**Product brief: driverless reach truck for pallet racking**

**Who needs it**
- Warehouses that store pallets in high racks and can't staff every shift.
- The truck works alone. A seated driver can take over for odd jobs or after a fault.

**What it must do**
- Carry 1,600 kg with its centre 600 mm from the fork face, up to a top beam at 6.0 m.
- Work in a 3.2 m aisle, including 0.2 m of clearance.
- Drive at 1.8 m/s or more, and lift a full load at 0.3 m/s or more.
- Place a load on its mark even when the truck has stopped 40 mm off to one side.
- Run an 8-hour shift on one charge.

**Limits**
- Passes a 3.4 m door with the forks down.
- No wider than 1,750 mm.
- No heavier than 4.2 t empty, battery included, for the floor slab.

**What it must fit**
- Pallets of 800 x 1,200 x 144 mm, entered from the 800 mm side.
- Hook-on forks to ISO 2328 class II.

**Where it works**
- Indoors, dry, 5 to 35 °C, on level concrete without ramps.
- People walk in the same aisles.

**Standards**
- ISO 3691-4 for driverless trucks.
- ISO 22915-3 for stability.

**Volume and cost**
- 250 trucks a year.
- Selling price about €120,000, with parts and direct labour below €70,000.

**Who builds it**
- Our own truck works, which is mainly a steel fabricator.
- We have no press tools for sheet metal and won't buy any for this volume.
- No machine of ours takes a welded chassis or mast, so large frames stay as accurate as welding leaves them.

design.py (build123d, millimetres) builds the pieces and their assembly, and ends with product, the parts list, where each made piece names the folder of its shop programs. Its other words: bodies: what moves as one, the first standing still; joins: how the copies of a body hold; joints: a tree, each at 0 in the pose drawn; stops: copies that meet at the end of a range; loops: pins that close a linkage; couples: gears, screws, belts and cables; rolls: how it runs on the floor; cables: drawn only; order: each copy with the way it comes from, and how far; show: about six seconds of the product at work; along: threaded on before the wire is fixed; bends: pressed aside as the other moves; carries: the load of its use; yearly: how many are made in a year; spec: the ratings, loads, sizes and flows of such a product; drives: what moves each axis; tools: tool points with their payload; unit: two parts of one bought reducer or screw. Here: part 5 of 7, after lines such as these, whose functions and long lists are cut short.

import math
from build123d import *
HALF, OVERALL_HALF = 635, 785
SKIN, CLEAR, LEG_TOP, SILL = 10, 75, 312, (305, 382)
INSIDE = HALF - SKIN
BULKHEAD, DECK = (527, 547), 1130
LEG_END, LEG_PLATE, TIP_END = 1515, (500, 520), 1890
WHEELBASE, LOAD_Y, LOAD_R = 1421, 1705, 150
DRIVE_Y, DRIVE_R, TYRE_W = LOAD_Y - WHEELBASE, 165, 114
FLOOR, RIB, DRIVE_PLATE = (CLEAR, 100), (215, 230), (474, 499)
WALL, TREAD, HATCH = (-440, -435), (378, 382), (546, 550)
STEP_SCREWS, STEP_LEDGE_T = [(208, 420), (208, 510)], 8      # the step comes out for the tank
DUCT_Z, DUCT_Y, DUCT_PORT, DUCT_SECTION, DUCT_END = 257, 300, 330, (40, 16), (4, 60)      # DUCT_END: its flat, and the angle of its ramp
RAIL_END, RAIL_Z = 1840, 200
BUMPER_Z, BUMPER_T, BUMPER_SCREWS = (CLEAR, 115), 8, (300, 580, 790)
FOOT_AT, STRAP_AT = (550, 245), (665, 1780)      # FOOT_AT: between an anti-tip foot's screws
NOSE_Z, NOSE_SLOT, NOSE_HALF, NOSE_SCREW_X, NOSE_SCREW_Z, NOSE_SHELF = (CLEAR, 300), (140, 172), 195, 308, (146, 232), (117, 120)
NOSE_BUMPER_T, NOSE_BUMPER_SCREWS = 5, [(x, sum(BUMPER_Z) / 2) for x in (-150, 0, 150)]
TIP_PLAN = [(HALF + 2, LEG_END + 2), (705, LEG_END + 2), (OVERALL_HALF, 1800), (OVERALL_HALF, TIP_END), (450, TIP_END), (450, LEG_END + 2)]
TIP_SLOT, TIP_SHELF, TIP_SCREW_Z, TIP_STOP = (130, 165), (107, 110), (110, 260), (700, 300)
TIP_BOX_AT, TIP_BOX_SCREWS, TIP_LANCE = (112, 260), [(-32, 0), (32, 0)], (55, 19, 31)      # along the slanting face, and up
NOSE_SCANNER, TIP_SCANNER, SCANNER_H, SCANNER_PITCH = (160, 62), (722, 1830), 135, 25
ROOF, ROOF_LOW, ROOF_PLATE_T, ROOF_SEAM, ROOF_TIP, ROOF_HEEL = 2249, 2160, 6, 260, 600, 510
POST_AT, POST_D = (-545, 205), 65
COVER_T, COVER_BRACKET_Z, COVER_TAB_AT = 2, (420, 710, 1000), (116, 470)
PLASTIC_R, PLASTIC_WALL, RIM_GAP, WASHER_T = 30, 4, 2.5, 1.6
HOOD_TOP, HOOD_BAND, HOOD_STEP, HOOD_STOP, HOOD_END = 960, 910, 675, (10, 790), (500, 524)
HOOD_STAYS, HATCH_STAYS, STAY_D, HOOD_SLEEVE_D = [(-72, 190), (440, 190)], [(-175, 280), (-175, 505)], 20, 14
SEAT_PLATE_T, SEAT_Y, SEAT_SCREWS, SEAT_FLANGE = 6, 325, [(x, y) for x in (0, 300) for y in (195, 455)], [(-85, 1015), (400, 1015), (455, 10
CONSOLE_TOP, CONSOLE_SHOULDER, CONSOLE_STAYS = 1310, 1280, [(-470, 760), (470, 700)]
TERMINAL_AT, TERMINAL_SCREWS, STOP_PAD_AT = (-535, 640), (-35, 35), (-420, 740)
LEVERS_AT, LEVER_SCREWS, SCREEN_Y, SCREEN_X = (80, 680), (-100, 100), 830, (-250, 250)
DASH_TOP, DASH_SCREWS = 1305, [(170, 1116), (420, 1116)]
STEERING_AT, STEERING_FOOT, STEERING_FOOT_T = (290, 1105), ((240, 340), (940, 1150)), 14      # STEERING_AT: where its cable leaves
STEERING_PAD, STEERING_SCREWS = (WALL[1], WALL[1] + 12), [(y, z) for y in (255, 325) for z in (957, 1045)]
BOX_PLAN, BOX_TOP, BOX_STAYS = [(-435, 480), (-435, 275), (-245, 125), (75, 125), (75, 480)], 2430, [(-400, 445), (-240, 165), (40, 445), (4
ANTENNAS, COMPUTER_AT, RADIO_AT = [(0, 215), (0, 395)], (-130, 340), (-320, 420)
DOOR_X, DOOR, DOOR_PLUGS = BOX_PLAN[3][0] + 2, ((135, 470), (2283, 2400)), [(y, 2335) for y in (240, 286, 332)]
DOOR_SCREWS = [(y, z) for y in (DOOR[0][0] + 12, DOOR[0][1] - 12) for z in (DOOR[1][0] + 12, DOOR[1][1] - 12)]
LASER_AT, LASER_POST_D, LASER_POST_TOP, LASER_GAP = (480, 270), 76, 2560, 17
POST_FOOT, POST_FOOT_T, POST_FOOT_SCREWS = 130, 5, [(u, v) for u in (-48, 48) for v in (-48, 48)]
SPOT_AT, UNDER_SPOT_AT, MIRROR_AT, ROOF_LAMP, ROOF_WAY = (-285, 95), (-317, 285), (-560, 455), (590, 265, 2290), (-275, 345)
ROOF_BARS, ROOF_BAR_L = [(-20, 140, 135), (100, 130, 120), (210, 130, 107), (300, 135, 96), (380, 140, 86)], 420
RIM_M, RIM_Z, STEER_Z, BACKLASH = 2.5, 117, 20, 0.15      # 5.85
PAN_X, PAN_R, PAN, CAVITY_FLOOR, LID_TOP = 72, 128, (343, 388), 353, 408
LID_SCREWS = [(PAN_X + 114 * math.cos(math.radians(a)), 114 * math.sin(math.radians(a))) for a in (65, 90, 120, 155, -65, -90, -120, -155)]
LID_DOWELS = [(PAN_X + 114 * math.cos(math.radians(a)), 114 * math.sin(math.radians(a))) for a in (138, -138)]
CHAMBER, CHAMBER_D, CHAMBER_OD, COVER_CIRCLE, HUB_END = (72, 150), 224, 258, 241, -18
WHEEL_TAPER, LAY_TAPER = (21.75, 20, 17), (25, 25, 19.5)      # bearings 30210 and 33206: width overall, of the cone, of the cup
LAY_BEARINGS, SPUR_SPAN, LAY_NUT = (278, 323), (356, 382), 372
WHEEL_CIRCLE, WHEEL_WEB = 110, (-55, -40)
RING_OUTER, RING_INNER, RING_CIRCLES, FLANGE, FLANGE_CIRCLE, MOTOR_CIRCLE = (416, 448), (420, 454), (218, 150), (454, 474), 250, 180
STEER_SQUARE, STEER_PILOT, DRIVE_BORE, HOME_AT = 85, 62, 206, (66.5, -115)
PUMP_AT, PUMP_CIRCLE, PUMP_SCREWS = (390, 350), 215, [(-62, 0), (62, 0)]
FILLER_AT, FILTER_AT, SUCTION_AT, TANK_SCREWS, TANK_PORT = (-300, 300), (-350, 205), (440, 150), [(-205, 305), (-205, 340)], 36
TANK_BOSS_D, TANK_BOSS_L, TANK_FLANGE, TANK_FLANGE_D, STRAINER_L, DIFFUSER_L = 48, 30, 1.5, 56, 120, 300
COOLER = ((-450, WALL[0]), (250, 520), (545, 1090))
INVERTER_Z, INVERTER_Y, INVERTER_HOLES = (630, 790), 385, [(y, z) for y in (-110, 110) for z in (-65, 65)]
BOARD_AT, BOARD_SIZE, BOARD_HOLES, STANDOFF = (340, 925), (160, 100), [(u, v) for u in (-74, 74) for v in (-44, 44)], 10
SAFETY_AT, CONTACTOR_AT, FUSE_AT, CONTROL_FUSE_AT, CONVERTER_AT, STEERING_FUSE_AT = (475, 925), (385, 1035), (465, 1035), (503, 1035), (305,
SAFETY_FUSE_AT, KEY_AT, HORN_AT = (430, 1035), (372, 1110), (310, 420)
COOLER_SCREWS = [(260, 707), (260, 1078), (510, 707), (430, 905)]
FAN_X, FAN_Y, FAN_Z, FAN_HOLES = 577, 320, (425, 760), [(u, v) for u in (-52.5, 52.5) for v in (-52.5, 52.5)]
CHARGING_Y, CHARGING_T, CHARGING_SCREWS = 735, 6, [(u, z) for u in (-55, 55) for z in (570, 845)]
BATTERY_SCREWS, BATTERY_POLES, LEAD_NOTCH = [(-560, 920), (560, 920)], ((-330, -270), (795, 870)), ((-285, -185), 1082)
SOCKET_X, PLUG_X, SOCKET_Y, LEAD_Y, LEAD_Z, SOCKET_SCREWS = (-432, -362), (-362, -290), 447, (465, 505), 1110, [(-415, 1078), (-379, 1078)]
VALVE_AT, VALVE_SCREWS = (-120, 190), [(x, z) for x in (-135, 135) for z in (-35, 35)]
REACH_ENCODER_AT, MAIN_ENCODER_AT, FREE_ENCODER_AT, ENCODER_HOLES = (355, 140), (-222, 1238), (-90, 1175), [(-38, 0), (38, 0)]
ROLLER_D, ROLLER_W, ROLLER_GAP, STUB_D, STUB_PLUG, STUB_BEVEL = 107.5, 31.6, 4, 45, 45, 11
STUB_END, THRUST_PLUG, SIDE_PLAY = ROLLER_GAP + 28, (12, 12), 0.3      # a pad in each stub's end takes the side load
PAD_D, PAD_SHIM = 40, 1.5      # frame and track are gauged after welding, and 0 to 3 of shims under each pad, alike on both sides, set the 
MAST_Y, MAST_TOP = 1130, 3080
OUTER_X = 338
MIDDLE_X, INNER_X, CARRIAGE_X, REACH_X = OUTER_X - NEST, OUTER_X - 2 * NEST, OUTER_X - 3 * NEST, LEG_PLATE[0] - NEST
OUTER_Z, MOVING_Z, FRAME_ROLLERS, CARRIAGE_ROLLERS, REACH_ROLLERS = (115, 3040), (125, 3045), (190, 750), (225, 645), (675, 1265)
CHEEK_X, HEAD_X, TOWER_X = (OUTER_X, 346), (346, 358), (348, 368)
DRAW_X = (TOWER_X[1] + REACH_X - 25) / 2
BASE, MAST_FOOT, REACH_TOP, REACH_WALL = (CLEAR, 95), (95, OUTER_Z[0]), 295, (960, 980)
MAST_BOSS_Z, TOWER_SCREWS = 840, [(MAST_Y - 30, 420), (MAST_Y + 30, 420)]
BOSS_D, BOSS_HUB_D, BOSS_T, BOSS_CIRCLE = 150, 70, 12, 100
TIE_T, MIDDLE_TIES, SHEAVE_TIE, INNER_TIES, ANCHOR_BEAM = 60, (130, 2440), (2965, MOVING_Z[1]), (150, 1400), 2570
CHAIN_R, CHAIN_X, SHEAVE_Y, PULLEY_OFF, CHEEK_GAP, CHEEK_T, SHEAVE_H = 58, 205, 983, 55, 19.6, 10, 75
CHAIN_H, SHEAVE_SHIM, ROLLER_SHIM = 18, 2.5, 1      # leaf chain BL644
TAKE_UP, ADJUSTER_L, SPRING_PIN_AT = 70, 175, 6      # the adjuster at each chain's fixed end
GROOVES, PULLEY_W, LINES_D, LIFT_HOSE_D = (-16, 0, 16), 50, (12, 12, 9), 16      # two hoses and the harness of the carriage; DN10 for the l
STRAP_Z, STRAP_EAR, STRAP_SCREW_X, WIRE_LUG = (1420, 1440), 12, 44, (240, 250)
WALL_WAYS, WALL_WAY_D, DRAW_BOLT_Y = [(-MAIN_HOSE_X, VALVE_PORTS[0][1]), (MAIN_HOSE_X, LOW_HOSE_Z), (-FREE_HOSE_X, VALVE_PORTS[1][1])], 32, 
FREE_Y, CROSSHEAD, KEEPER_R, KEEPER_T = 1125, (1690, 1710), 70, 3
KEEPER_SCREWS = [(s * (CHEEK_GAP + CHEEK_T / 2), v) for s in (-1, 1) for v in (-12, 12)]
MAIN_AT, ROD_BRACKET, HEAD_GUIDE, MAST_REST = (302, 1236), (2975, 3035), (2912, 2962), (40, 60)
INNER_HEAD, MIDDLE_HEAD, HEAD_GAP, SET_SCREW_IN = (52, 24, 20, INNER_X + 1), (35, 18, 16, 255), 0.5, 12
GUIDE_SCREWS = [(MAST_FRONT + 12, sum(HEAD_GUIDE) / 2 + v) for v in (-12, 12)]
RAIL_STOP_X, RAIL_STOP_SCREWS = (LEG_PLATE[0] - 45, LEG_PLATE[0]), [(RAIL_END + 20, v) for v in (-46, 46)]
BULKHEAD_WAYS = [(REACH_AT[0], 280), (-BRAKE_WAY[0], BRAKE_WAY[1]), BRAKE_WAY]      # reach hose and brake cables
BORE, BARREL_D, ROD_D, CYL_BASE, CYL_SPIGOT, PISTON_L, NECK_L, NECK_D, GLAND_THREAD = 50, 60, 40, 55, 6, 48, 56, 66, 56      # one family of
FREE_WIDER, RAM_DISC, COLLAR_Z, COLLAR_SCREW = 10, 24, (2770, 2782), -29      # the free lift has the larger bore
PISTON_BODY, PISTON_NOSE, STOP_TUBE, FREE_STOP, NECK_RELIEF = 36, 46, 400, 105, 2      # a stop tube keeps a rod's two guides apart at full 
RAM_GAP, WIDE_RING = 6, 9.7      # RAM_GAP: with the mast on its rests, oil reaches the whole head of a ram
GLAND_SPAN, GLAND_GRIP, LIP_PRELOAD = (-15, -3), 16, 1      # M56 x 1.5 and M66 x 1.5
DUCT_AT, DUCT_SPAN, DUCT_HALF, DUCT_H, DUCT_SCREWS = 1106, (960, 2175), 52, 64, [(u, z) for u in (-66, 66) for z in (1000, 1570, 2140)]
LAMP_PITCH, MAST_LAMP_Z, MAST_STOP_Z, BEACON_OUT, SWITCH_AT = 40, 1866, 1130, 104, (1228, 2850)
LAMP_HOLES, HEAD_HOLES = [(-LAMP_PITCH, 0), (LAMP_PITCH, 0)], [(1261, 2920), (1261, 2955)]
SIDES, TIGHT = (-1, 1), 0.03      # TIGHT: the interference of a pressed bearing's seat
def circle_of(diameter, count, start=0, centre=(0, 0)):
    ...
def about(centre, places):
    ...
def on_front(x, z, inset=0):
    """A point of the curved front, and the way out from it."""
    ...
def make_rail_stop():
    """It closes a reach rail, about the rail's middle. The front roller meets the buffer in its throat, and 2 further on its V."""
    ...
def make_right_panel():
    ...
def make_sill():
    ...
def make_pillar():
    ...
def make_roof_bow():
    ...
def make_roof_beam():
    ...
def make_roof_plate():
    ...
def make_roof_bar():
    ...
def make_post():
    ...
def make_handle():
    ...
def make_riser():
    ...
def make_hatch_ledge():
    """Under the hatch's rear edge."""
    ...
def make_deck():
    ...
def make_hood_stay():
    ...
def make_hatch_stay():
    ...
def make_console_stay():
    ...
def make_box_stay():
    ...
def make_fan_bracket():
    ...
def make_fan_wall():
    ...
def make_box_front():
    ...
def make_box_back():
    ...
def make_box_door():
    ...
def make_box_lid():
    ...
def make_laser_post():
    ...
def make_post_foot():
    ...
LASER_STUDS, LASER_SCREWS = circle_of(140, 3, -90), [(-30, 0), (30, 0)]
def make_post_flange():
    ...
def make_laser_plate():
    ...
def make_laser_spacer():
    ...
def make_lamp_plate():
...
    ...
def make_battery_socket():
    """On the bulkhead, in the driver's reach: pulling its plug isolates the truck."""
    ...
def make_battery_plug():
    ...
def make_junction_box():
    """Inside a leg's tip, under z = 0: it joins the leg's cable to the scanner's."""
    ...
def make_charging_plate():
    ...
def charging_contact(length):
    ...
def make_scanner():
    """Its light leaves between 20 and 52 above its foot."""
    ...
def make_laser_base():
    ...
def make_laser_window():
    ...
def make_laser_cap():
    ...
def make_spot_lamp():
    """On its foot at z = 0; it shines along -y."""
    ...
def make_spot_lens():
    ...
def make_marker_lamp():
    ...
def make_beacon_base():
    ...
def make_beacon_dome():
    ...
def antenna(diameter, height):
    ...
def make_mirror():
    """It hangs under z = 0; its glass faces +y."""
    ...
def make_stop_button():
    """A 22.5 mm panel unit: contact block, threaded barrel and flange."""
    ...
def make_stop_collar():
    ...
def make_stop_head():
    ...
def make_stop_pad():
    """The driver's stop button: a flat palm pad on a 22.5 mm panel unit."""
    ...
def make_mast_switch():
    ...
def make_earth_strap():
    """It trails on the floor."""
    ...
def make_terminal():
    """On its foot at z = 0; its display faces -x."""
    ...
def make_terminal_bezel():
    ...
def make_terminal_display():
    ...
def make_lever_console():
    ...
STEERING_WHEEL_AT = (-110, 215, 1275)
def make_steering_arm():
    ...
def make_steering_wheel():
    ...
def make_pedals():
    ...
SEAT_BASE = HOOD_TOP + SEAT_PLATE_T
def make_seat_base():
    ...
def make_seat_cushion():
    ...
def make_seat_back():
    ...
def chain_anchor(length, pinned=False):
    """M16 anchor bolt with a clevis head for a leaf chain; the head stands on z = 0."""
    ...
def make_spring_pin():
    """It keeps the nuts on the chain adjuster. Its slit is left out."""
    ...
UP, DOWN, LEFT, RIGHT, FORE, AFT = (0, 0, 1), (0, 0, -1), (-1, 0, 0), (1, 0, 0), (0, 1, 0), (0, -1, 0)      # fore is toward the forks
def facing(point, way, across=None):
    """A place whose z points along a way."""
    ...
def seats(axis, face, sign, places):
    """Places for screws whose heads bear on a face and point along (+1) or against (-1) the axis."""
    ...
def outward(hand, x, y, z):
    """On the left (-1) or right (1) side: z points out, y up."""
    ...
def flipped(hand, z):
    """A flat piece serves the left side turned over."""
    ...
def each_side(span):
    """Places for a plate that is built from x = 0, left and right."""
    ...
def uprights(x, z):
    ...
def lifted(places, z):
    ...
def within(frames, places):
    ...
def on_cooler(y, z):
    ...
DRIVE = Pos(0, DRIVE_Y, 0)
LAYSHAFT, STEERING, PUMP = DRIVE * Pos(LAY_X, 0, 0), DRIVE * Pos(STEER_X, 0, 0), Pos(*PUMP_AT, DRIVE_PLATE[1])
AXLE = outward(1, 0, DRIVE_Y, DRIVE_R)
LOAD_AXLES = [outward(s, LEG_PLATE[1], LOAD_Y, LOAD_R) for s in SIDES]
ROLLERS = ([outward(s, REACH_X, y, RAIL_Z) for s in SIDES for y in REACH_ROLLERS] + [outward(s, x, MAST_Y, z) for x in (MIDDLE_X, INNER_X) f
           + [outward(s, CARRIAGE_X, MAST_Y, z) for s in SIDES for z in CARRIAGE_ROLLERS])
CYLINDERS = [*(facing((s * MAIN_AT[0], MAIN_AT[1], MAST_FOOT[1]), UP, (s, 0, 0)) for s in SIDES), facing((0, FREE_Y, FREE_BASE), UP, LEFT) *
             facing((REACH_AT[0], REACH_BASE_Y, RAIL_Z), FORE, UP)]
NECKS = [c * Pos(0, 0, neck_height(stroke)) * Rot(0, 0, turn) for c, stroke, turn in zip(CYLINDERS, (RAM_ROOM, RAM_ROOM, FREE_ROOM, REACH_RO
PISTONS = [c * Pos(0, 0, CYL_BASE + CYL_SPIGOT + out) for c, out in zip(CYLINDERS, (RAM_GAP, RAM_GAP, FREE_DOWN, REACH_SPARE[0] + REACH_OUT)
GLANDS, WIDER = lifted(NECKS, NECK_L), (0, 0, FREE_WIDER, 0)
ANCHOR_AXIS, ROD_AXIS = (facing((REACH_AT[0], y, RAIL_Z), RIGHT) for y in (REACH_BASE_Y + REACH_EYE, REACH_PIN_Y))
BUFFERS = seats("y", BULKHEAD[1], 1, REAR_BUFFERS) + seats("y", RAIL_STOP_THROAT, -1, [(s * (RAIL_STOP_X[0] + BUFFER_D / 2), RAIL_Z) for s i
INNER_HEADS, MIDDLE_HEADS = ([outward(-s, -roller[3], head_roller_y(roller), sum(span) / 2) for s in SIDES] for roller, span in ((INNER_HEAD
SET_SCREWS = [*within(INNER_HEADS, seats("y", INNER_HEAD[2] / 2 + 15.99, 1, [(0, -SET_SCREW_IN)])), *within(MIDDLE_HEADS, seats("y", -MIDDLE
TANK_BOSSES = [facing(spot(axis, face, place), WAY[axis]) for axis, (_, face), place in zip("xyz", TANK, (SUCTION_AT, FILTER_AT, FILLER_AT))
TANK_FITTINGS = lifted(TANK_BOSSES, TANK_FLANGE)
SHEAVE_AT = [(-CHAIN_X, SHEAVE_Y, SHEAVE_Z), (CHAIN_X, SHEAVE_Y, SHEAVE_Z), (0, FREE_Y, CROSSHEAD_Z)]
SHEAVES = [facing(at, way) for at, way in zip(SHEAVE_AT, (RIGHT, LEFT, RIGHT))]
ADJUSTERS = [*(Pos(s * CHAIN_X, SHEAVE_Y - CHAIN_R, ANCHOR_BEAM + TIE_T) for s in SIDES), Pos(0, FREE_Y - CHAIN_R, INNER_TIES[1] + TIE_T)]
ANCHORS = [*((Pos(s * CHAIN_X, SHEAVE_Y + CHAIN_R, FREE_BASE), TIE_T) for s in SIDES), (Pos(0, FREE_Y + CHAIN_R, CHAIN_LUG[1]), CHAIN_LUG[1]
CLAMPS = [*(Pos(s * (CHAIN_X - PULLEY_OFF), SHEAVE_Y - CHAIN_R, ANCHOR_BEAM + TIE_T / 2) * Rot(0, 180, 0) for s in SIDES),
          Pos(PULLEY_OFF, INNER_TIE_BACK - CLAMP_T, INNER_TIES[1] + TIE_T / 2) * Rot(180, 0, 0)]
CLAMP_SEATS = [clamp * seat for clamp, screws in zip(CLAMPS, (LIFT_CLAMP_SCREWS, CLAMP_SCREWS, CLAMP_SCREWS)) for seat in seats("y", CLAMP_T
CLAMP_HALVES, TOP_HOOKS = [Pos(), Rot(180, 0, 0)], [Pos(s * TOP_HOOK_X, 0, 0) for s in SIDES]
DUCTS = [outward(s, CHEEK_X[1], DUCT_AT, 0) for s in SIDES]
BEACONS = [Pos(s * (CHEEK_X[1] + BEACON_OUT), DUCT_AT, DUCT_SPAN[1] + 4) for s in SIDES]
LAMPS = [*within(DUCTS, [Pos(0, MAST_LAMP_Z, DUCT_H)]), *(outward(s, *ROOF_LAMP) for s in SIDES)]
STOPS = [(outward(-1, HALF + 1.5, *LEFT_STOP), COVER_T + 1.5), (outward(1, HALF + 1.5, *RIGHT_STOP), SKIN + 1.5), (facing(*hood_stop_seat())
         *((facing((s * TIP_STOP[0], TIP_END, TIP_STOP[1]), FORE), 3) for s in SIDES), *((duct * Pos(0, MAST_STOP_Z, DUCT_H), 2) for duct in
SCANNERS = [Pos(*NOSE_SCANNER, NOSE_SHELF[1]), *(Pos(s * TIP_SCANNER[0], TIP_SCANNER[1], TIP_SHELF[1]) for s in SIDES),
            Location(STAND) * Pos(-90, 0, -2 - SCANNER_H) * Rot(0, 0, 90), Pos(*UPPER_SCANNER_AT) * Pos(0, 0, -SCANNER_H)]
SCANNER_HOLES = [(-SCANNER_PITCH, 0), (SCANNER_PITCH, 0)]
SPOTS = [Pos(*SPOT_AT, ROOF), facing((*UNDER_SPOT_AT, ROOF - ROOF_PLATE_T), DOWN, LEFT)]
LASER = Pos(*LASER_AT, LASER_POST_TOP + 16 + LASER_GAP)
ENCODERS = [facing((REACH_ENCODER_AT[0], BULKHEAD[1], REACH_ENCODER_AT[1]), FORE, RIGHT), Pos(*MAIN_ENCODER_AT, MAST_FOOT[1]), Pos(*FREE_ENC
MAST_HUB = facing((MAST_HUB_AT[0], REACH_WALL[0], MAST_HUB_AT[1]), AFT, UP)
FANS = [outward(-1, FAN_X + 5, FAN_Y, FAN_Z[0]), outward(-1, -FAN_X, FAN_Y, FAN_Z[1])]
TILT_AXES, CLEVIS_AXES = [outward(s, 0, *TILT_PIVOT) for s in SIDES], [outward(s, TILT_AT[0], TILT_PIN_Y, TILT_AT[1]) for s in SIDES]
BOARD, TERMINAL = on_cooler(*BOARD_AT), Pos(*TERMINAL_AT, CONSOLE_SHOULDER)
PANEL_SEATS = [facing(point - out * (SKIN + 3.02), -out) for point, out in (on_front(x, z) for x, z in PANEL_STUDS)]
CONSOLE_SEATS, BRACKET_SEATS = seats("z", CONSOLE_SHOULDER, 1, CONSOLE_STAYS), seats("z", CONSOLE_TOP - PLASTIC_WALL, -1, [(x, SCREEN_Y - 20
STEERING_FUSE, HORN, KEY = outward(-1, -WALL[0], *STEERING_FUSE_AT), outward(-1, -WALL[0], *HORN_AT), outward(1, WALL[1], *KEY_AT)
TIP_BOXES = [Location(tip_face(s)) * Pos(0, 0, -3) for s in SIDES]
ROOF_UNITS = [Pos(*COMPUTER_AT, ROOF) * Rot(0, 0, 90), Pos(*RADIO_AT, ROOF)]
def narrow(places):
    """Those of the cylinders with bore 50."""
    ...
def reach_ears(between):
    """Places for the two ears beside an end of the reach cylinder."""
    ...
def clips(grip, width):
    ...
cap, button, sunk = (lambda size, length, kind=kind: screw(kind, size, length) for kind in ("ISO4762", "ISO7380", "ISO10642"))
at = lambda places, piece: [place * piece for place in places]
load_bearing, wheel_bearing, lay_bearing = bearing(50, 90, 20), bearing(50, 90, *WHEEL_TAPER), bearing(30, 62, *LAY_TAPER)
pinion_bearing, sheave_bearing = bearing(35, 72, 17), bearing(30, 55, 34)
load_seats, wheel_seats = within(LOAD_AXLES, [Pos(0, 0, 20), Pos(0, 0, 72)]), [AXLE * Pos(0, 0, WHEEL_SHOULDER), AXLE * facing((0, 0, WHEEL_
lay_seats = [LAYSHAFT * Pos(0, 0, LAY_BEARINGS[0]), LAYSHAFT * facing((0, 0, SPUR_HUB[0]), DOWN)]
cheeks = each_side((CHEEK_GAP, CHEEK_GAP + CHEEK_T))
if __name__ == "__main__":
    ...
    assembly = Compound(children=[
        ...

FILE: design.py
        *at(seats("y", BULKHEAD[0], 1, BULKHEAD_WAYS), grommet(20, BULKHEAD[1] - BULKHEAD[0], 16)),  # Bulkhead grommet
        *at([outward(s, INSIDE, DUCT_PORT, DUCT_Z) for s in SIDES], grommet(20, SKIN, 16)),  # Skirt grommet
        Pos() * make_riser(),  # Riser-1
        *at(seats("x", WALL[1] + 3, 1, STEP_SCREWS), button(6, 16)),  # Cover screw
        *at(seats("x", WALL[0], -1, STEP_SCREWS), lock_nut(6)),  # Cover nut
        Pos() * make_hatch_ledge(),  # Hatch ledge-1
        Pos() * make_sill(),  # Sill-1
        Pos() * make_right_panel(),  # Right panel-1
        Pos() * make_deck(),  # Deck-1
        Pos(-FAN_X - 5, 0, FAN_Z[0]) * make_fan_bracket(),  # Fan bracket-1
        Pos() * make_fan_wall(),  # Fan wall-1
        *at([Pos(*p, DRIVE_PLATE[1]) for p in HOOD_STAYS], make_hood_stay()),  # Hood stay
        *at([Pos(*p, DRIVE_PLATE[1]) for p in HATCH_STAYS], make_hatch_stay()),  # Hatch stay
        *at([Pos(*p, DECK) for p in CONSOLE_STAYS], make_console_stay()),  # Console stay
        # Guard
        Pos() * make_pillar(),  # Pillar-1
        Pos(*POST_AT, 0) * make_post(),  # Post-1
        Pos(POST_AT[0] + POST_D / 2, POST_AT[1], 1450) * make_handle(),  # Handle-1
        Pos() * make_roof_bow(),  # Roof bow-1
        Pos() * make_roof_beam(),  # Roof beam-1
        Pos() * make_roof_plate(),  # Roof plate-1
        *at([Pos(x, y, ROOF - ROOF_PLATE_T) * Rot(0, 0, a) for x, y, a in ROOF_BARS], make_roof_bar()),  # Roof bar
        Pos() * make_box_front(),  # Box front-1
        Pos() * make_box_back(),  # Box back-1
        *at([Pos(*p, ROOF) for p in BOX_STAYS], make_box_stay()),  # Box stay
        Pos(*LASER_AT, ROOF) * make_laser_post(),  # Laser post-1
        Pos(*LASER_AT, ROOF) * make_post_foot(),  # Post foot-1
        Pos(*LASER_AT, LASER_POST_TOP) * make_post_flange(),  # Post flange-1
        *at([Pos(0, *ROOF_LAMP[1:]) * place for place in each_side((ROOF_LAMP[0] - 4, ROOF_LAMP[0]))], make_lamp_plate()),  # Lamp plate
        Pos() * make_scanner_stand(),  # Scanner stand-1
        # Roof equipment
        facing((BOX_PLAN[3][0], LASER_AT[1], ROOF + 16), RIGHT) * grommet(16, 2, 12),  # Box grommet-1
        Pos(*ROOF_WAY, ROOF - ROOF_PLATE_T) * grommet(14, ROOF_PLATE_T),  # Roof grommet-1
        facing((LASER_AT[0] - LASER_POST_D / 2, LASER_AT[1], ROOF + 16), RIGHT) * grommet(14, 4),  # Post grommet-1
        Pos() * make_box_lid(),  # Box lid-1
        Pos() * make_box_door(),  # Box door-1
        *at(seats("x", DOOR_X, 1, DOOR_PLUGS), grommet(20, 2, 0)),  # Blind grommet
        *at(seats("z", BOX_TOP, 1, BOX_STAYS), button(6, 12)),  # Short cover screw
        *at([Pos(*p, BOX_TOP) for p in ANTENNAS], antenna(80, 22)),  # Radio antenna
        *at(seats("z", BOX_TOP - 2, -1, ANTENNAS), button(6, 12)),  # Short cover screw
        Location(STAND) * Pos(-27, 0, 2) * antenna(18, 62),  # Rod antenna-1
        Location(STAND) * facing((-27, 0, -2), DOWN) * button(6, 12),  # Short cover screw-7
        ROOF_UNITS[0] * panel_unit(170, 210, 80, pitch=120),  # Navigation computer-1
        ROOF_UNITS[1] * panel_unit(70, 72, 45),  # Radio-1
        *at(within(ROOF_UNITS[:1], seats("z", 4, 1, [(0, -120), (0, 120)])) + within(ROOF_UNITS[1:], seats("z", 4, 1, UNIT_HOLES)), cap(5, 10)),  # Short unit screw
        *at([Pos(*p, LASER_POST_TOP + 8) for p in about(LASER_AT, LASER_STUDS)], make_laser_spacer()),  # Laser spacer
        LASER * Pos(0, 0, -8) * make_laser_plate(),  # Laser plate-1
        *at(within([LASER], seats("z", 0, 1, LASER_STUDS)), cap(6, 35)),  # Laser plate screw
        LASER * make_laser_base(),  # Navigation laser-1
        LASER * make_laser_window(),  # Navigation laser window-1
        LASER * make_laser_cap(),  # Navigation laser cap-1
        *at(within([LASER], seats("z", -8, -1, LASER_SCREWS)) + seats("z", ROOF + POST_FOOT_T, 1, about(LASER_AT, POST_FOOT_SCREWS)), button(6, 16)),  # Cover screw
        *at(SPOTS, make_spot_lamp()),  # Spot lamp
        *at(SPOTS, make_spot_lens()),  # Spot lamp lens
        *at(within(SPOTS, seats("z", -ROOF_PLATE_T, -1, [(0, 0)])), button(8, 20)),  # Roof screw
        Pos(*MIRROR_AT, ROOF - ROOF_PLATE_T) * Rot(0, 0, -40) * make_mirror(),  # Mirror-1
        Pos(*MIRROR_AT, ROOF) * button(8, 20),  # Roof screw-3
        # Scanners, lamps and stop buttons
        *at(SCANNERS, make_scanner()),  # Safety scanner
        *at(within(SCANNERS[:3], seats("z", -3, -1, SCANNER_HOLES)) + within(SCANNERS[3:4], seats("z", SCANNER_H + 4, 1, SCANNER_HOLES)) + within(SCANNERS[4:], seats("z", SCANNER_H + 5, 1, SCANNER_HOLES)), cap(5, 12)),  # Scanner screw
        *at(LAMPS, make_marker_lamp()),  # Marker lamp
        *at(within(LAMPS, seats("z", 9, 1, LAMP_HOLES)), cap(4, 20)),  # Marker lamp screw
        *at(within(LAMPS[:2], seats("z", -2, -1, LAMP_HOLES)) + within(LAMPS[2:], seats("z", -4, -1, LAMP_HOLES)), lock_nut(4)),  # Marker lamp nut
        *at(BEACONS, make_beacon_base()),  # Beacon
        *at(BEACONS, make_beacon_dome()),  # Beacon dome
        *at(within(BEACONS, seats("z", -4, -1, [(0, 0)])), button(6, 16)),  # Beacon screw
        *at([place for place, _ in STOPS], make_stop_button()),  # Stop button
        *at([place for place, _ in STOPS], make_stop_collar()),  # Stop button collar
        *at([place for place, _ in STOPS], make_stop_head()),  # Stop button head
        *at([place * Pos(0, 0, -grip - 6) for place, grip in STOPS], hex_nut(22, 28, 6)),  # Panel nut
        *at([place * Pos(0, 0, -1.5) for place, _ in STOPS[:2]], make_stop_plate()),  # Stop button plate
        # Covers
        Pos() * make_left_cover(),  # Left cover-1
        *at([Pos(COVER_T - HALF, BULKHEAD[1], z) for z in COVER_BRACKET_Z], make_cover_bracket()),  # Cover bracket
        *at(seats("y", BULKHEAD[1] + 2, 1, [(24 - HALF, z) for z in COVER_BRACKET_Z]) + seats("x", DOOR_X + 2, 1, DOOR_SCREWS) + seats("y", -NOSE_BUMPER_T, -1, NOSE_BUMPER_SCREWS)
            + seats("y", BULKHEAD[0] - 6, -1, SOCKET_SCREWS), button(6, 16)),  # Cover screw
        *at(seats("x", BOX_PLAN[3][0], -1, DOOR_SCREWS) + seats("y", 3, 1, NOSE_BUMPER_SCREWS), lock_nut(6)),  # Cover nut
        Pos() * make_cover_tab(),  # Cover tab-1
        outward(1, WALL[1], *COVER_TAB_AT) * button(6, 12),  # Short cover screw-8
        Pos() * make_left_bumper(),  # Left bumper-1
        Pos() * make_right_bumper(),  # Right bumper-1
        *at([outward(s, HALF + BUMPER_T, y, sum(BUMPER_Z) / 2) for s in SIDES for y in BUMPER_SCREWS], button(8, 16)),  # Bumper screw
        Pos() * make_nose(),  # Nose-1
        Pos() * make_nose_lid(),  # Nose lid-1
        Pos() * make_nose_shelf(),  # Nose shelf-1
        *at([facing(*on_front(s * NOSE_SCREW_X, z)) * Pos(0, 0, 3) for s in SIDES for z in NOSE_SCREW_Z], button(8, 12)),  # Nose screw
        Pos() * make_nose_bumper(),  # Nose bumper-1
        Pos() * make_left_tip_wall(),  # Left tip wall-1
        Pos() * make_right_tip_wall(),  # Right tip wall-1
        *at(each_side((TIP_PLAN[-1][0], TIP_PLAN[-1][0] + 3)), make_tip_cheek()),  # Tip cheek
        Pos() * make_left_tip_lid(),  # Left tip lid-1
        Pos() * make_right_tip_lid(),  # Right tip lid-1
        *at([flipped(s, sum(TIP_SHELF) / 2) for s in SIDES], make_tip_shelf()),  # Tip shelf
        *at(seats("y", TIP_END, 1, [(s * sum(LEG_PLATE) / 2, z) for s in SIDES for z in TIP_SCREW_Z]) + within(TIP_BOXES, seats("z", 3, 1, TIP_BOX_SCREWS)), button(8, 16)),  # Tip screw
        *at(TIP_BOXES, make_junction_box()),  # Junction box
        *at([Pos(s * STRAP_AT[0], STRAP_AT[1], TIP_SHELF[0]) for s in SIDES], make_earth_strap()),  # Earth strap
        *at([Pos(s * STRAP_AT[0], STRAP_AT[1], TIP_SHELF[1]) for s in SIDES], button(6, 16)),  # Earth strap screw

        *at(seats("z", TIP_SHELF[0] - 3, -1, [(s * STRAP_AT[0], STRAP_AT[1]) for s in SIDES]), lock_nut(6)),  # Earth strap nut
        Pos() * make_hood_panel(),  # Hood panel-1
        Pos() * make_badge(),  # Badge-1
        *at(PANEL_SEATS + CONSOLE_SEATS + BRACKET_SEATS + CLAMP_SEATS, plain_ring(6.4, 18, WASHER_T, 0.1)),  # Panel washer
        *at(lifted(PANEL_SEATS, -3), make_weld_stud()),  # Hood panel stud
        *at(lifted(PANEL_SEATS, WASHER_T), lock_nut(6)),  # Hood panel nut
        Pos() * make_motor_hood(),  # Motor hood-1
        *at(seats("z", HOOD_TOP - PLASTIC_WALL, 1, HOOD_STAYS), plain_ring(8.4, HOOD_SLEEVE_D, PLASTIC_WALL)),  # Hood sleeve
        Pos() * make_pillar_lining(),  # Pillar lining-1
        Pos() * make_roof_lining(),  # Roof lining-1
        Pos() * make_lower_lining(),  # Lower lining-1
        Pos() * make_dash(),  # Dash-1
        Pos() * make_post_cowl(),  # Post cowl-1
        *at(seats("x", WALL[1] + 2.88, 1, DASH_SCREWS), button(5, 8)),  # Dash screw
        Pos() * make_console(),  # Console-1
        *at(lifted(CONSOLE_SEATS, WASHER_T), button(6, 16)),  # Console screw
        # Driver's place
        TERMINAL * make_terminal(),  # Terminal-1
        TERMINAL * make_terminal_bezel(),  # Terminal bezel-1
        TERMINAL * make_terminal_display(),  # Terminal display-1
        Pos(*LEVERS_AT, CONSOLE_TOP) * make_lever_console(),  # Lever console-1
        *at(within([TERMINAL], seats("z", -PLASTIC_WALL, -1, [(0, v) for v in TERMINAL_SCREWS])) + seats("z", CONSOLE_TOP - PLASTIC_WALL, -1, about(LEVERS_AT, [(u, 0) for u in LEVER_SCREWS])), button(6, 16)),  # Console screw
        *at([Pos(x, SCREEN_Y, CONSOLE_TOP) for x in SCREEN_X], make_screen_bracket()),  # Screen bracket
        *at(lifted(BRACKET_SEATS, WASHER_T), button(6, 16)),  # Console screw
        Pos(0, SCREEN_Y, 0) * make_screen(),  # Screen-1
        *at(seats("y", SCREEN_Y + 6, 1, [(x, CONSOLE_TOP + 22) for x in SCREEN_X]), button(6, 16)),  # Console screw
        *at(seats("z", CONSOLE_TOP + 3, 1, [(x, SCREEN_Y - 20) for x in SCREEN_X]) + seats("y", SCREEN_Y - 3, -1, [(x, CONSOLE_TOP + 22) for x in SCREEN_X]), lock_nut(6)),  # Cover nut
        Pos() * make_steering_arm(),  # Steering module-1
        Pos(*STEERING_WHEEL_AT) * make_steering_wheel(),  # Steering module wheel-1
        *at(seats("x", STEERING_PAD[1] + STEERING_FOOT_T, 1, STEERING_SCREWS), cap(8, 25)),  # Bracket screw
        KEY * make_key_switch(),  # Key switch-1
        KEY * Pos(0, 0, WALL[0] - WALL[1] - 6) * hex_nut(22, 28, 6),  # Panel nut-8
        Pos(*STOP_PAD_AT, CONSOLE_SHOULDER) * make_stop_pad(),  # Stop pad-1
        Pos(*STOP_PAD_AT, CONSOLE_SHOULDER - PLASTIC_WALL - 6) * hex_nut(22, 28, 6),  # Panel nut-9
        Pos() * make_hatch(),  # Hatch-1
        *at(seats("z", HATCH[1], 1, HATCH_STAYS), button(6, 16)),  # Cover screw
        Pos(*PEDALS_AT, HATCH[1]) * make_pedals(),  # Pedal unit-1
        *at(seats("z", HATCH[0], -1, about(PEDALS_AT, [(0, -80), (0, 80)])), button(6, 12)),  # Short cover screw
        Pos(0, 0, HATCH[1]) * make_floor_mat(),  # Floor mat-1
        Pos(0, 0, TREAD[1]) * make_step_mat(),  # Step mat-1
        Pos() * make_seat_plate(),  # Seat plate-1
        Pos() * make_seat_base(),  # Seat base-1
        Pos() * make_seat_cushion(),  # Seat cushion-1
        Pos() * make_seat_back(),  # Seat back-1
        *at(seats("z", HOOD_TOP, -1, SEAT_SCREWS), sunk(6, 16)),  # Seat screw
        *at(seats("z", SEAT_BASE, 1, HOOD_STAYS) + seats("y", BULKHEAD[0] - SEAT_PLATE_T, -1, SEAT_FLANGE), cap(8, 25)),  # Bracket screw
        # Load wheels
        *at(LOAD_AXLES, make_wheel_brake()),  # Load wheel brake
        *at(within(LOAD_AXLES, seats("z", 7, 1, circle_of(120, 3, 90))), cap(6, 20)),  # Wheel brake screw
        *at(lifted(LOAD_AXLES, LOAD_WEB[0] - 6), make_brake_armature()),  # Brake armature
        *at(lifted(LOAD_AXLES, LOAD_WEB[0] - ARMATURE_SPRING), make_armature_spring()),  # Armature spring
        *at(within(LOAD_AXLES, seats("z", LOAD_WEB[0] - ARMATURE_SPRING, -1, ARMATURE_SCREWS)), button(8, 16)),  # Armature screw
        *at(LOAD_AXLES, make_load_hub()),  # Load hub
        *at(lifted(LOAD_AXLES, 56), tyre(LOAD_HUB[-1], 2 * LOAD_R, 100)),  # Load tyre
        *at(load_seats, load_bearing[0]),  # Load bearing inner
        *at(load_seats, load_bearing[1]),  # Load bearing outer
        *at(lifted(LOAD_AXLES, 40), make_axle_sleeve()),  # Axle sleeve
        *at(lifted(LOAD_AXLES, 92), make_axle_washer()),  # Axle washer
        *at(lifted(LOAD_AXLES, 100), cap(12, 30)),  # Axle screw
        # Drive unit
        DRIVE * make_gear_case(),  # Gear case-1
        AXLE * make_wheel_shaft(),  # Wheel shaft-1
        AXLE * Pos(0, 0, HUB_END + 1) * plain_ring(65, 90, 10),  # Shaft seal-1
        *at(wheel_seats, wheel_bearing[0]),  # Wheel bearing inner
        *at(wheel_seats, wheel_bearing[1]),  # Wheel bearing outer
        *at([AXLE * Pos(0, 0, z) for z in (WHEEL_SHOULDER + WHEEL_TAPER[1], CROWN_HUB[1])], make_wheel_spacer()),  # Wheel spacer
        AXLE * make_wheel_key(),  # Wheel key-1
        AXLE * make_crown_wheel(),  # Crown wheel-1
        AXLE * make_gear_cover(),  # Gear cover-1
        AXLE * Pos(0, 0, CHAMBER[1] - SEAL_DEPTH) * o_ring(219, 3),  # Cover seal-1
        *at(within([AXLE], seats("z", CHAMBER[1] + 12, 1, circle_of(COVER_CIRCLE, 8, 22.5))), cap(8, 30)),  # Drive screw
        AXLE * Pos(*DRAIN_AT, CHAMBER[1] + 12) * make_taper_plug(),  # Drain plug-1
        AXLE * Pos(0, 0, WHEEL_NUT) * shaft_nut(50, 68, 14),  # Wheel shaft nut-1
        AXLE * Pos(0, 0, CHAMBER[1] + 29) * make_end_cap(),  # End cap-1
        AXLE * make_drive_hub(),  # Drive hub-1
        AXLE * tyre(DRIVE_HUB[-1], 2 * DRIVE_R, TYRE_W),  # Drive tyre-1
        *at(within([AXLE], seats("z", WHEEL_WEB[0], -1, WHEEL_BOLTS)), cap(12, 30)),  # Wheel bolt
        LAYSHAFT * make_bevel_pinion(),  # Bevel pinion-1
        *at(lay_seats, lay_bearing[0]),  # Layshaft bearing inner
        *at(lay_seats, lay_bearing[1]),  # Layshaft bearing outer
        LAYSHAFT * Pos(0, 0, LAY_BEARINGS[0] - 1) * plain_ring(30, 42, 1, 0.1),  # Pinion shim-1
        LAYSHAFT * Pos(0, 0, LAY_BEARINGS[0] + LAY_TAPER[1]) * make_bearing_spacer(),  # Bearing spacer-1
        *at([LAYSHAFT * Pos(0, 0, z) for z in LAY_CLIPS], circlip(55, CLIP_D, CLIP_T)),  # Bore circlip
        LAYSHAFT * make_spur_wheel(),  # Spur wheel-1
        LAYSHAFT * Pos(0, 0, LAY_NUT) * shaft_nut(22, 34, 9),  # Layshaft nut-1
        DRIVE * make_motor_pinion(),  # Motor pinion-1
        DRIVE * make_needle_bearing(),  # Pinion needle bearing-1
        DRIVE * Pos(0, 0, PAN[1] + 3) * pinion_bearing[0],  # Pinion bearing inner-1
        DRIVE * Pos(0, 0, PAN[1] + 3) * pinion_bearing[1],  # Pinion bearing outer-1
        DRIVE * Pos(0, 0, LID_TOP + 0.05) * circlip(33, 42, 1.5),  # Pinion circlip-1
        *at([DRIVE * Pos(*p, PAN[1] - 14) for p in LID_DOWELS], make_dowel()),  # Lid dowel
        DRIVE * make_gear_lid(),  # Gear lid-1
        *at(within([DRIVE], seats("z", LID_TOP - 11, 1, LID_SCREWS)), cap(10, 30)),  # Gear lid screw
        DRIVE * Pos(*BREATHER_AT, LID_TOP) * make_vent_plug(),  # Gear breather-1
        DRIVE * make_gear_rim(),  # Gear rim-1
        DRIVE * make_slewing_outer(),  # Slewing ring outer-1
        DRIVE * make_slewing_inner(),  # Slewing ring inner-1
        *at(within([DRIVE], seats("z", RING_OUTER[1] - 11, 1, circle_of(RING_CIRCLES[0], 8, 22.5))), cap(10, 45)),  # Rim screw
        DRIVE * make_motor_flange(),  # Motor flange-1
        *at(within([DRIVE], seats("z", FLANGE[1] - 5, 1, circle_of(RING_CIRCLES[1], 8, 22.5))), cap(10, 35)),  # Flange screw
        *at(within([DRIVE], seats("z", DRIVE_PLATE[1], 1, circle_of(FLANGE_CIRCLE, 6, 30))), cap(12, 45)),  # Drive unit bolt
        DRIVE * make_traction_motor(),  # Traction motor-1
        DRIVE * make_traction_rotor(),  # Traction rotor-1
        *at(within([DRIVE], seats("z", MOTOR_Z[0] + 14, 1, circle_of(MOTOR_CIRCLE, 4, 45))), cap(8, 30)),  # Drive screw
        DRIVE * Pos(0, 0, MOTOR_Z[1]) * make_parking_brake(),  # Parking brake-1
        *at(within([DRIVE], seats("z", MOTOR_Z[1] + 58, 1, circle_of(132, 3, 30))), cap(6, 70)),  # Parking brake screw
        STEERING * Pos(0, 0, DRIVE_PLATE[1]) * make_steering_motor(),  # Steering motor-1
        STEERING * Pos(0, 0, DRIVE_PLATE[1]) * Rot(0, 0, 180 / STEER_Z) * make_steering_shaft(),  # Steering motor shaft-1
        STEERING * Rot(0, 0, 180 / STEER_Z) * make_steering_pinion(),  # Steering pinion-1
        STEERING * Pos(0, 0, STEER_HUB[0] - 3) * plain_ring(9, 28, 3),  # Pinion washer-1
        STEERING * facing((0, 0, STEER_HUB[0] - 3), DOWN) * button(8, 20),  # Pinion screw-1
        *at(within([STEERING], seats("z", DRIVE_PLATE[1] + 12, 1, circle_of(STEER_SQUARE * 2 ** 0.5, 4, 45))), cap(8, 30)),  # Drive screw
        DRIVE * Pos(*HOME_AT, LID_TOP + 33.5) * make_home_sensor(),  # Steering home sensor-1
        DRIVE * Pos(*HOME_AT, DRIVE_PLATE[1]) * hex_nut(12, 18, 6),  # Sensor lock nut-1
        # Hydraulic supply
        PUMP * Rot(0, 0, 90) * make_pump_motor(),  # Pump motor-1
        PUMP * make_gear_pump(),  # Gear pump-1
        *at(within([PUMP], seats("z", 14, 1, circle_of(PUMP_CIRCLE, 4, 45))), cap(10, 35)),  # Flange screw
        *at(within([PUMP], seats("z", -14, -1, PUMP_SCREWS)), cap(8, 30)),  # Drive screw
        Pos() * make_oil_tank(),  # Oil tank-1
        *at(TANK_BOSSES, make_tank_boss()),  # Tank boss
        TANK_FITTINGS[1] * tank_fitting(60, 43.5, DIFFUSER_L),  # Return filter-1
        TANK_FITTINGS[0] * tank_fitting(46, 18.5, STRAINER_L),  # Suction strainer-1
        TANK_FITTINGS[2] * tank_fitting(48, 38),  # Tank breather-1
        Pos(0, 0, DRIVE_PLATE[1]) * make_tank_clamp(),  # Tank clamp-1
        *at(seats("z", DRIVE_PLATE[1] + 5, 1, TANK_SCREWS), cap(8, 25)),  # Bracket screw
        facing((VALVE_AT[0], BULKHEAD[1], VALVE_AT[1]), FORE, LEFT) * make_valve_block(),  # Valve block-1
        *at(seats("y", BULKHEAD[1] + 70, 1, about(VALVE_AT, VALVE_SCREWS)), cap(10, 90)),  # Valve block screw
        # Electrics
        Pos() * make_cooling_plate(),  # Cooling plate-1
        *at(seats("x", COOLER[0][0], -1, COOLER_SCREWS), cap(5, 16)),  # Cooling plate screw
        on_cooler(INVERTER_Y, INVERTER_Z[0]) * make_inverter(),  # Traction inverter-1
        on_cooler(INVERTER_Y, INVERTER_Z[1]) * make_inverter(),  # Pump inverter-1
        *at(within([on_cooler(INVERTER_Y, z) for z in INVERTER_Z], seats("z", 8, 1, INVERTER_HOLES)), cap(6, 16)),  # Inverter screw
        on_cooler(*SAFETY_AT) * panel_unit(70, 72, 85),  # Safety controller-1
        on_cooler(*CONTACTOR_AT) * panel_unit(66, 72, 70, studs=2),  # Main contactor-1
        on_cooler(*FUSE_AT) * panel_unit(44, 72, 70, studs=2),  # Main fuse-1
        on_cooler(*CONTROL_FUSE_AT) * panel_unit(26, 72, 40, studs=2),  # Control fuse-1
        on_cooler(*CONVERTER_AT) * panel_unit(70, 72, 45),  # Converter-1
        on_cooler(*SAFETY_FUSE_AT) * panel_unit(22, 72, 40),  # Safety fuse-1
        *at(within([on_cooler(*p) for p in PANEL_UNITS], seats("z", 4, 1, UNIT_HOLES)), cap(5, 12)),  # Unit screw
        STEERING_FUSE * panel_unit(44, 72, 40, studs=2),  # Steering fuse-1
        *at(within([STEERING_FUSE], seats("z", 4, 1, UNIT_HOLES)), cap(5, 10)),  # Short unit screw
        HORN * make_horn(),  # Horn-1
        *at(within([HORN], seats("z", 5, 1, UNIT_HOLES)), cap(5, 10)),  # Short unit screw
        *at(within([BOARD], seats("z", 0, 1, BOARD_HOLES)), make_standoff()),  # Board standoff
        BOARD * Pos(0, 0, STANDOFF) * make_controller_board(),  # Controller board-1
        *at(within([BOARD], seats("z", STANDOFF + 1.6, 1, BOARD_HOLES)), cap(3, 6)),  # Board screw
        *at(FANS, make_fan()),  # Fan
        *at(within(FANS, seats("z", 38, 1, FAN_HOLES)), cap(4, 45)),  # Fan screw
        Pos() * make_battery(),  # Battery-1
        Pos() * make_battery_socket(),  # Battery socket-1
        Pos() * make_battery_plug(),  # Battery plug-1
        Pos() * make_charging_plate(),  # Charging plate-1
        *at([Pos(HALF, CHARGING_Y, z) for z in (615, 800)], charging_contact(160)),  # Charging contact
        *at([Pos(HALF, CHARGING_Y, z) for z in (662, 708, 754)], charging_contact(75)),  # Pilot contact
        *at(seats("z", LEG_TOP + 12, 1, BATTERY_SCREWS), cap(10, 25)),  # Battery screw
        *at(ENCODERS, make_draw_wire_encoder()),  # Draw wire encoder
        *at(within(ENCODERS, seats("z", 4, 1, ENCODER_HOLES)), cap(6, 16)),  # Encoder screw
        # Reach carriage
        Pos() * make_reach_base(),  # Reach base-1
        *at(each_side((REACH_X - 25, REACH_X)), make_reach_side()),  # Reach side
        Pos() * make_reach_wall(),  # Reach wall-1
        *at(reach_ears(ROD_D), make_rod_ear()),  # Rod ear
        ANCHOR_AXIS * make_anchor_pin(),  # Anchor pin-1
        ROD_AXIS * make_rod_pin(),  # Rod pin-1
        *at(within([ANCHOR_AXIS], clips(ANCHOR_GRIP, 1.2)) + within([ROD_AXIS], clips(ROD_GRIP, 1.2)), circlip(19, 23.4, 1.2)),  # Reach circlip
        *at([flipped(s, RAIL_Z) for s in SIDES], make_rail_stop()),  # Rail stop
        *at([outward(-s, -RAIL_STOP_X[0], *p) for s in SIDES for p in about((0, RAIL_Z), RAIL_STOP_SCREWS)], sunk(12, 60)),  # Rail stop screw
        *at(BUFFERS, make_buffer()),  # Reach buffer
        *at(each_side(TOWER_X), make_tower()),  # Tower
        *at(lifted(each_side((TOWER_X[1], REACH_X - 25)), REACH_TOP - 30), make_tower_gusset()),  # Tower gusset
        *at([Pos(s * DRAW_X, DRAW_BOLT_Y[1], REACH_TOP - 10) for s in SIDES], make_draw_bolt()),  # Draw bolt
        *at(seats("y", REACH_WALL[0], 1, WALL_WAYS), grommet(WALL_WAY_D, REACH_WALL[1] - REACH_WALL[0], LIFT_HOSE_D + 1)),  # Wall grommet
        MAST_HUB * panel_unit(70, 72, 35),  # Mast hub-1
        *at(within([MAST_HUB], seats("z", 4, 1, UNIT_HOLES)), cap(5, 12)),  # Unit screw
        *at(ROLLERS, make_roller_stub()),  # Roller stub
        *at(lifted(ROLLERS, ROLLER_GAP - ROLLER_SHIM), plain_ring(STUB_D, 55, ROLLER_SHIM, 0.1)),  # Roller shim
        *at(lifted(ROLLERS, ROLLER_GAP), make_roller()),  # Roller
        *at(lifted(ROLLERS, ROLLER_GAP + 23.05), circlip(42.5, 54, 1.75)),  # Roller circlip
        *at(lifted(ROLLERS, STUB_END), plain_ring(THRUST_PLUG[0] + 0.2, PAD_D, PAD_SHIM, 0.1)),  # Pad shim
        *at(lifted(ROLLERS, STUB_END + PAD_SHIM), make_thrust_pad()),  # Thrust pad
        *at(each_side((CHEEK_X[1], TOWER_X[0])), make_mast_shim()),  # Mast shim
        *at([outward(s, TOWER_X[1], MAST_Y, MAST_BOSS_Z) for s in SIDES], make_mast_boss()),  # Mast boss
        *at([outward(s, TOWER_X[1] + BOSS_T, *p) for s in SIDES for p in tower_screws()[2:]], cap(16, 55)),  # Mast boss bolt
        *at([outward(s, TOWER_X[1], *p) for s in SIDES for p in TOWER_SCREWS], cap(16, 40)),  # Mast foot bolt
        # Mast
        *at(uprights(OUTER_X, OUTER_Z[0]), make_outer_upright()),  # Outer upright
        *at(each_side(CHEEK_X), make_mast_cheek()),  # Mast cheek
        *at(each_side(HEAD_X), make_mast_head()),  # Mast head
        Pos() * make_mast_foot(),  # Mast foot-1
        *at(each_side((MIDDLE_X - MAST_REST[0], MIDDLE_X)), make_mast_rest()),  # Mast rest
        *at([flipped(s, sum(HEAD_GUIDE) / 2) for s in SIDES], make_head_guide()),  # Head guide
        *at([outward(s, CHEEK_X[1], *p) for s in SIDES for p in GUIDE_SCREWS], cap(8, 25)),  # Bracket screw
        *at(INNER_HEADS, head_roller(*INNER_HEAD[:3])),  # Inner head roller
        *at(MIDDLE_HEADS, head_roller(*MIDDLE_HEAD[:3])),  # Middle head roller
        *at(SET_SCREWS, make_set_screw()),  # Head roller screw
        Pos(0, 852, 3012) * make_head_beam(),  # Head beam-1
        Pos(0, 0, ANCHOR_BEAM) * make_anchor_beam(),  # Anchor beam-1
        *at(DUCTS, make_mast_duct()),  # Mast duct
        *at(DUCTS, make_beacon_shelf()),  # Beacon shelf
        *at(within(DUCTS, seats("z", 2, 1, DUCT_SCREWS)), button(6, 8)),  # Mast duct screw
        *at([facing((s * HEAD_X[1], *SWITCH_AT), (s, 0, 0), FORE) for s in SIDES], make_mast_switch()),  # Mast reference switch
        *at([outward(s, HEAD_X[1] + 20, *p) for s in SIDES for p in about(SWITCH_AT, [(-22, 0), (8, 0)])], cap(5, 30)),  # Mast switch screw
        *at(uprights(MIDDLE_X, MOVING_Z[0]) + uprights(INNER_X, MOVING_Z[0]), make_moving_upright()),  # Moving upright
        *at([Pos(0, 0, z) for z in MIDDLE_TIES], make_middle_tie()),  # Middle tie
        Pos() * make_sheave_tie(),  # Sheave tie-1
        Pos() * make_wire_lug(),  # Wire lug-1
        *at([flipped(s, sum(ROD_BRACKET) / 2) for s in SIDES], make_rod_bracket()),  # Rod bracket
        Pos(0, 0, INNER_TIES[0]) * make_inner_foot(),  # Inner foot-1
        Pos(0, 0, INNER_TIES[1]) * make_inner_tie(),  # Inner tie-1
        Pos(0, FREE_Y, 0) * make_cylinder_strap(),  # Cylinder strap-1

        *at(within(CLAMPS[:1], CLAMP_HALVES), make_lift_hose_clamp()),  # Lift hose clamp
        *at(within(CLAMPS[1:], CLAMP_HALVES), make_hose_clamp()),  # Hose clamp
        *at([seat * Pos(0, 0, WASHER_T) for seat in CLAMP_SEATS], button(6, 35)),  # Hose clamp screw
        Pos(0, 0, MOVING_Z[1]) * make_inner_cap(),  # Inner cap-1
        Pos(0, FREE_Y, CROSSHEAD[0]) * make_crosshead(),  # Crosshead-1
        *at(within([Pos(*p) * Rot(0, 180, 0) for p in SHEAVE_AT[:2]], cheeks), make_sheave_cheek()),  # Sheave cheek
        *at(within([Pos(*SHEAVE_AT[2])], cheeks), make_crosshead_cheek()),  # Crosshead cheek
        Pos(*SHEAVE_AT[2]) * make_chain_keeper(),  # Chain keeper-1
        *at(within([Pos(*SHEAVE_AT[2])], seats("z", KEEPER_R + KEEPER_T, 1, KEEPER_SCREWS)), cap(5, 12)),  # Unit screw
        *at(SHEAVES, make_chain_sheave()),  # Chain sheave
        *at(lifted(SHEAVES, -17), sheave_bearing[0]),  # Sheave bearing inner
        *at(lifted(SHEAVES, -17), sheave_bearing[1]),  # Sheave bearing outer
        *at(within(SHEAVES, [Pos(0, 0, -17 - SHEAVE_SHIM), Pos(0, 0, 17)]), plain_ring(30, 42, SHEAVE_SHIM, 0.1)),  # Sheave shim
        SHEAVES[0] * Pos(0, 0, PULLEY_OFF) * make_lift_hose_pulley(),  # Lift hose pulley-1
        *at(lifted(SHEAVES[1:], PULLEY_OFF), make_hose_pulley()),  # Hose pulley
        *at(SHEAVES, make_sheave_pin()),  # Sheave pin
        *at(within(SHEAVES, clips(SHEAVE_GRIP, 1.5)) + within(TILT_AXES, clips(TILT_GRIP, 1.5)), circlip(28.6, 38, 1.5)),  # Pin circlip
        *at(lifted(ADJUSTERS, TAKE_UP), chain_anchor(ADJUSTER_L, pinned=True)),  # Chain adjuster
        *at(ADJUSTERS, hex_nut(16, 24, 8)),  # Adjuster lock nut
        *at(within(ADJUSTERS, [facing((0, 0, TAKE_UP - ADJUSTER_L + SPRING_PIN_AT), RIGHT)]), make_spring_pin()),  # Spring pin
        *at([place for place, _ in ANCHORS], chain_anchor(82)),  # Chain anchor
        *at([place * facing((0, 0, -grip), DOWN, RIGHT) for place, grip in [(p, TIE_T) for p in ADJUSTERS] + ANCHORS], lock_nut(16)),  # Chain anchor nut
        # Cylinders
        *at(CYLINDERS[:2], make_cylinder_base()),  # Cylinder base
        CYLINDERS[3] * make_reach_cylinder_base(),  # Reach cylinder base-1
        CYLINDERS[2] * make_free_lift_cylinder_base(),  # Free lift cylinder base-1
        *at(lifted(CYLINDERS[:2], CYL_BASE), make_main_cylinder_barrel()),  # Main cylinder barrel
        CYLINDERS[2] * Pos(0, 0, CYL_BASE) * make_free_lift_cylinder_barrel(),  # Free lift cylinder barrel-1
        CYLINDERS[3] * Pos(0, 0, CYL_BASE) * make_reach_cylinder_barrel(),  # Reach cylinder barrel-1
        *at([Pos(s * MAIN_AT[0], MAIN_AT[1], 0) * flipped(s, sum(COLLAR_Z) / 2) for s in SIDES], make_cylinder_collar()),  # Cylinder collar
        *at([outward(s, CHEEK_X[1], MAIN_AT[1] + COLLAR_SCREW, sum(COLLAR_Z) / 2) for s in SIDES]
            + seats("y", FREE_Y + STRAP_EAR, 1, [(s * STRAP_SCREW_X, sum(STRAP_Z) / 2) for s in SIDES]), button(6, 20)),  # Collar screw
        *at(narrow(NECKS), make_cylinder_neck()),  # Cylinder neck
        NECKS[2] * make_free_lift_cylinder_neck(),  # Free lift cylinder neck-1
        *at(narrow(GLANDS), make_gland()),  # Gland
        GLANDS[2] * make_free_lift_gland(),  # Free lift gland-1
        *at(lifted(narrow(GLANDS), -28.3), o_ring(48, 2.5)),  # Gland seal
        GLANDS[2] * Pos(0, 0, -28.3) * o_ring(58, 2.5),  # Free lift gland seal-1
        *at(lifted(GLANDS, -12), plain_ring(ROD_D - LIP_PRELOAD, ROD_D + 8, 6)),  # Rod seal
        *at(lifted(GLANDS, 5), plain_ring(ROD_D, ROD_D + 6, 4)),  # Rod wiper
        *at(lifted(GLANDS, -26.85), guide_ring(ROD_D + 3, WIDE_RING)),  # Rod guide ring
        *at(PISTONS[:2], make_ram_head()),  # Ram head
        *at(PISTONS[:2], make_stop_tube()),  # Stop tube
        PISTONS[2] * make_free_lift_piston(),  # Free lift piston-1
        PISTONS[2] * Pos(0, 0, PISTON_BODY) * make_free_lift_stop_tube(),  # Free lift stop tube-1
        PISTONS[3] * make_piston(),  # Piston-1
        PISTONS[2] * Pos(0, 0, FREE_GROOVES[0][0]) * plain_ring(BORE + FREE_WIDER - 8, BORE + FREE_WIDER + LIP_PRELOAD, 6),  # Free lift piston seal-1
        PISTONS[3] * Pos(0, 0, PISTON_GROOVES[0][0]) * plain_ring(BORE - 8, BORE + LIP_PRELOAD, 6),  # Piston seal-1
        *at(lifted(PISTONS[2:], PISTON_L - 0.75), o_ring(13, 2)),  # Piston face seal
        *at(lifted(PISTONS[:2], 9.2) + lifted(PISTONS[3:], PISTON_GROOVES[1][0] + 0.2), guide_ring(BORE)),  # Piston guide ring
        PISTONS[2] * Pos(0, 0, FREE_GROOVES[1][0] + 0.15) * guide_ring(BORE + FREE_WIDER, WIDE_RING),  # Free lift piston guide ring-1
        *at(within(PISTONS, seats("z", 13, -1, [(0, 0)])), cap(12, 55)),  # Piston screw
        *at(lifted(PISTONS[:2], PISTON_L), make_main_cylinder_rod()),  # Main cylinder rod
        PISTONS[2] * Pos(0, 0, PISTON_L) * make_free_lift_cylinder_rod(),  # Free lift cylinder rod-1
        PISTONS[3] * Pos(0, 0, PISTON_L) * make_reach_cylinder_rod(),  # Reach cylinder rod-1
        *at(within(CYLINDERS[:2], seats("z", -20, -1, [(0, 0)])), cap(12, 40)),  # Cylinder screw
        CYLINDERS[2] * facing((0, 0, -TIE_T), DOWN) * cap(12, 80),  # Long cylinder screw-1
        *at(seats("z", ROD_BRACKET[1], 1, [(s * MAIN_AT[0], MAIN_AT[1]) for s in SIDES]), cap(12, 80)),  # Long cylinder screw
        Pos(0, FREE_Y, CROSSHEAD[1]) * cap(12, 40),  # Cylinder screw-3
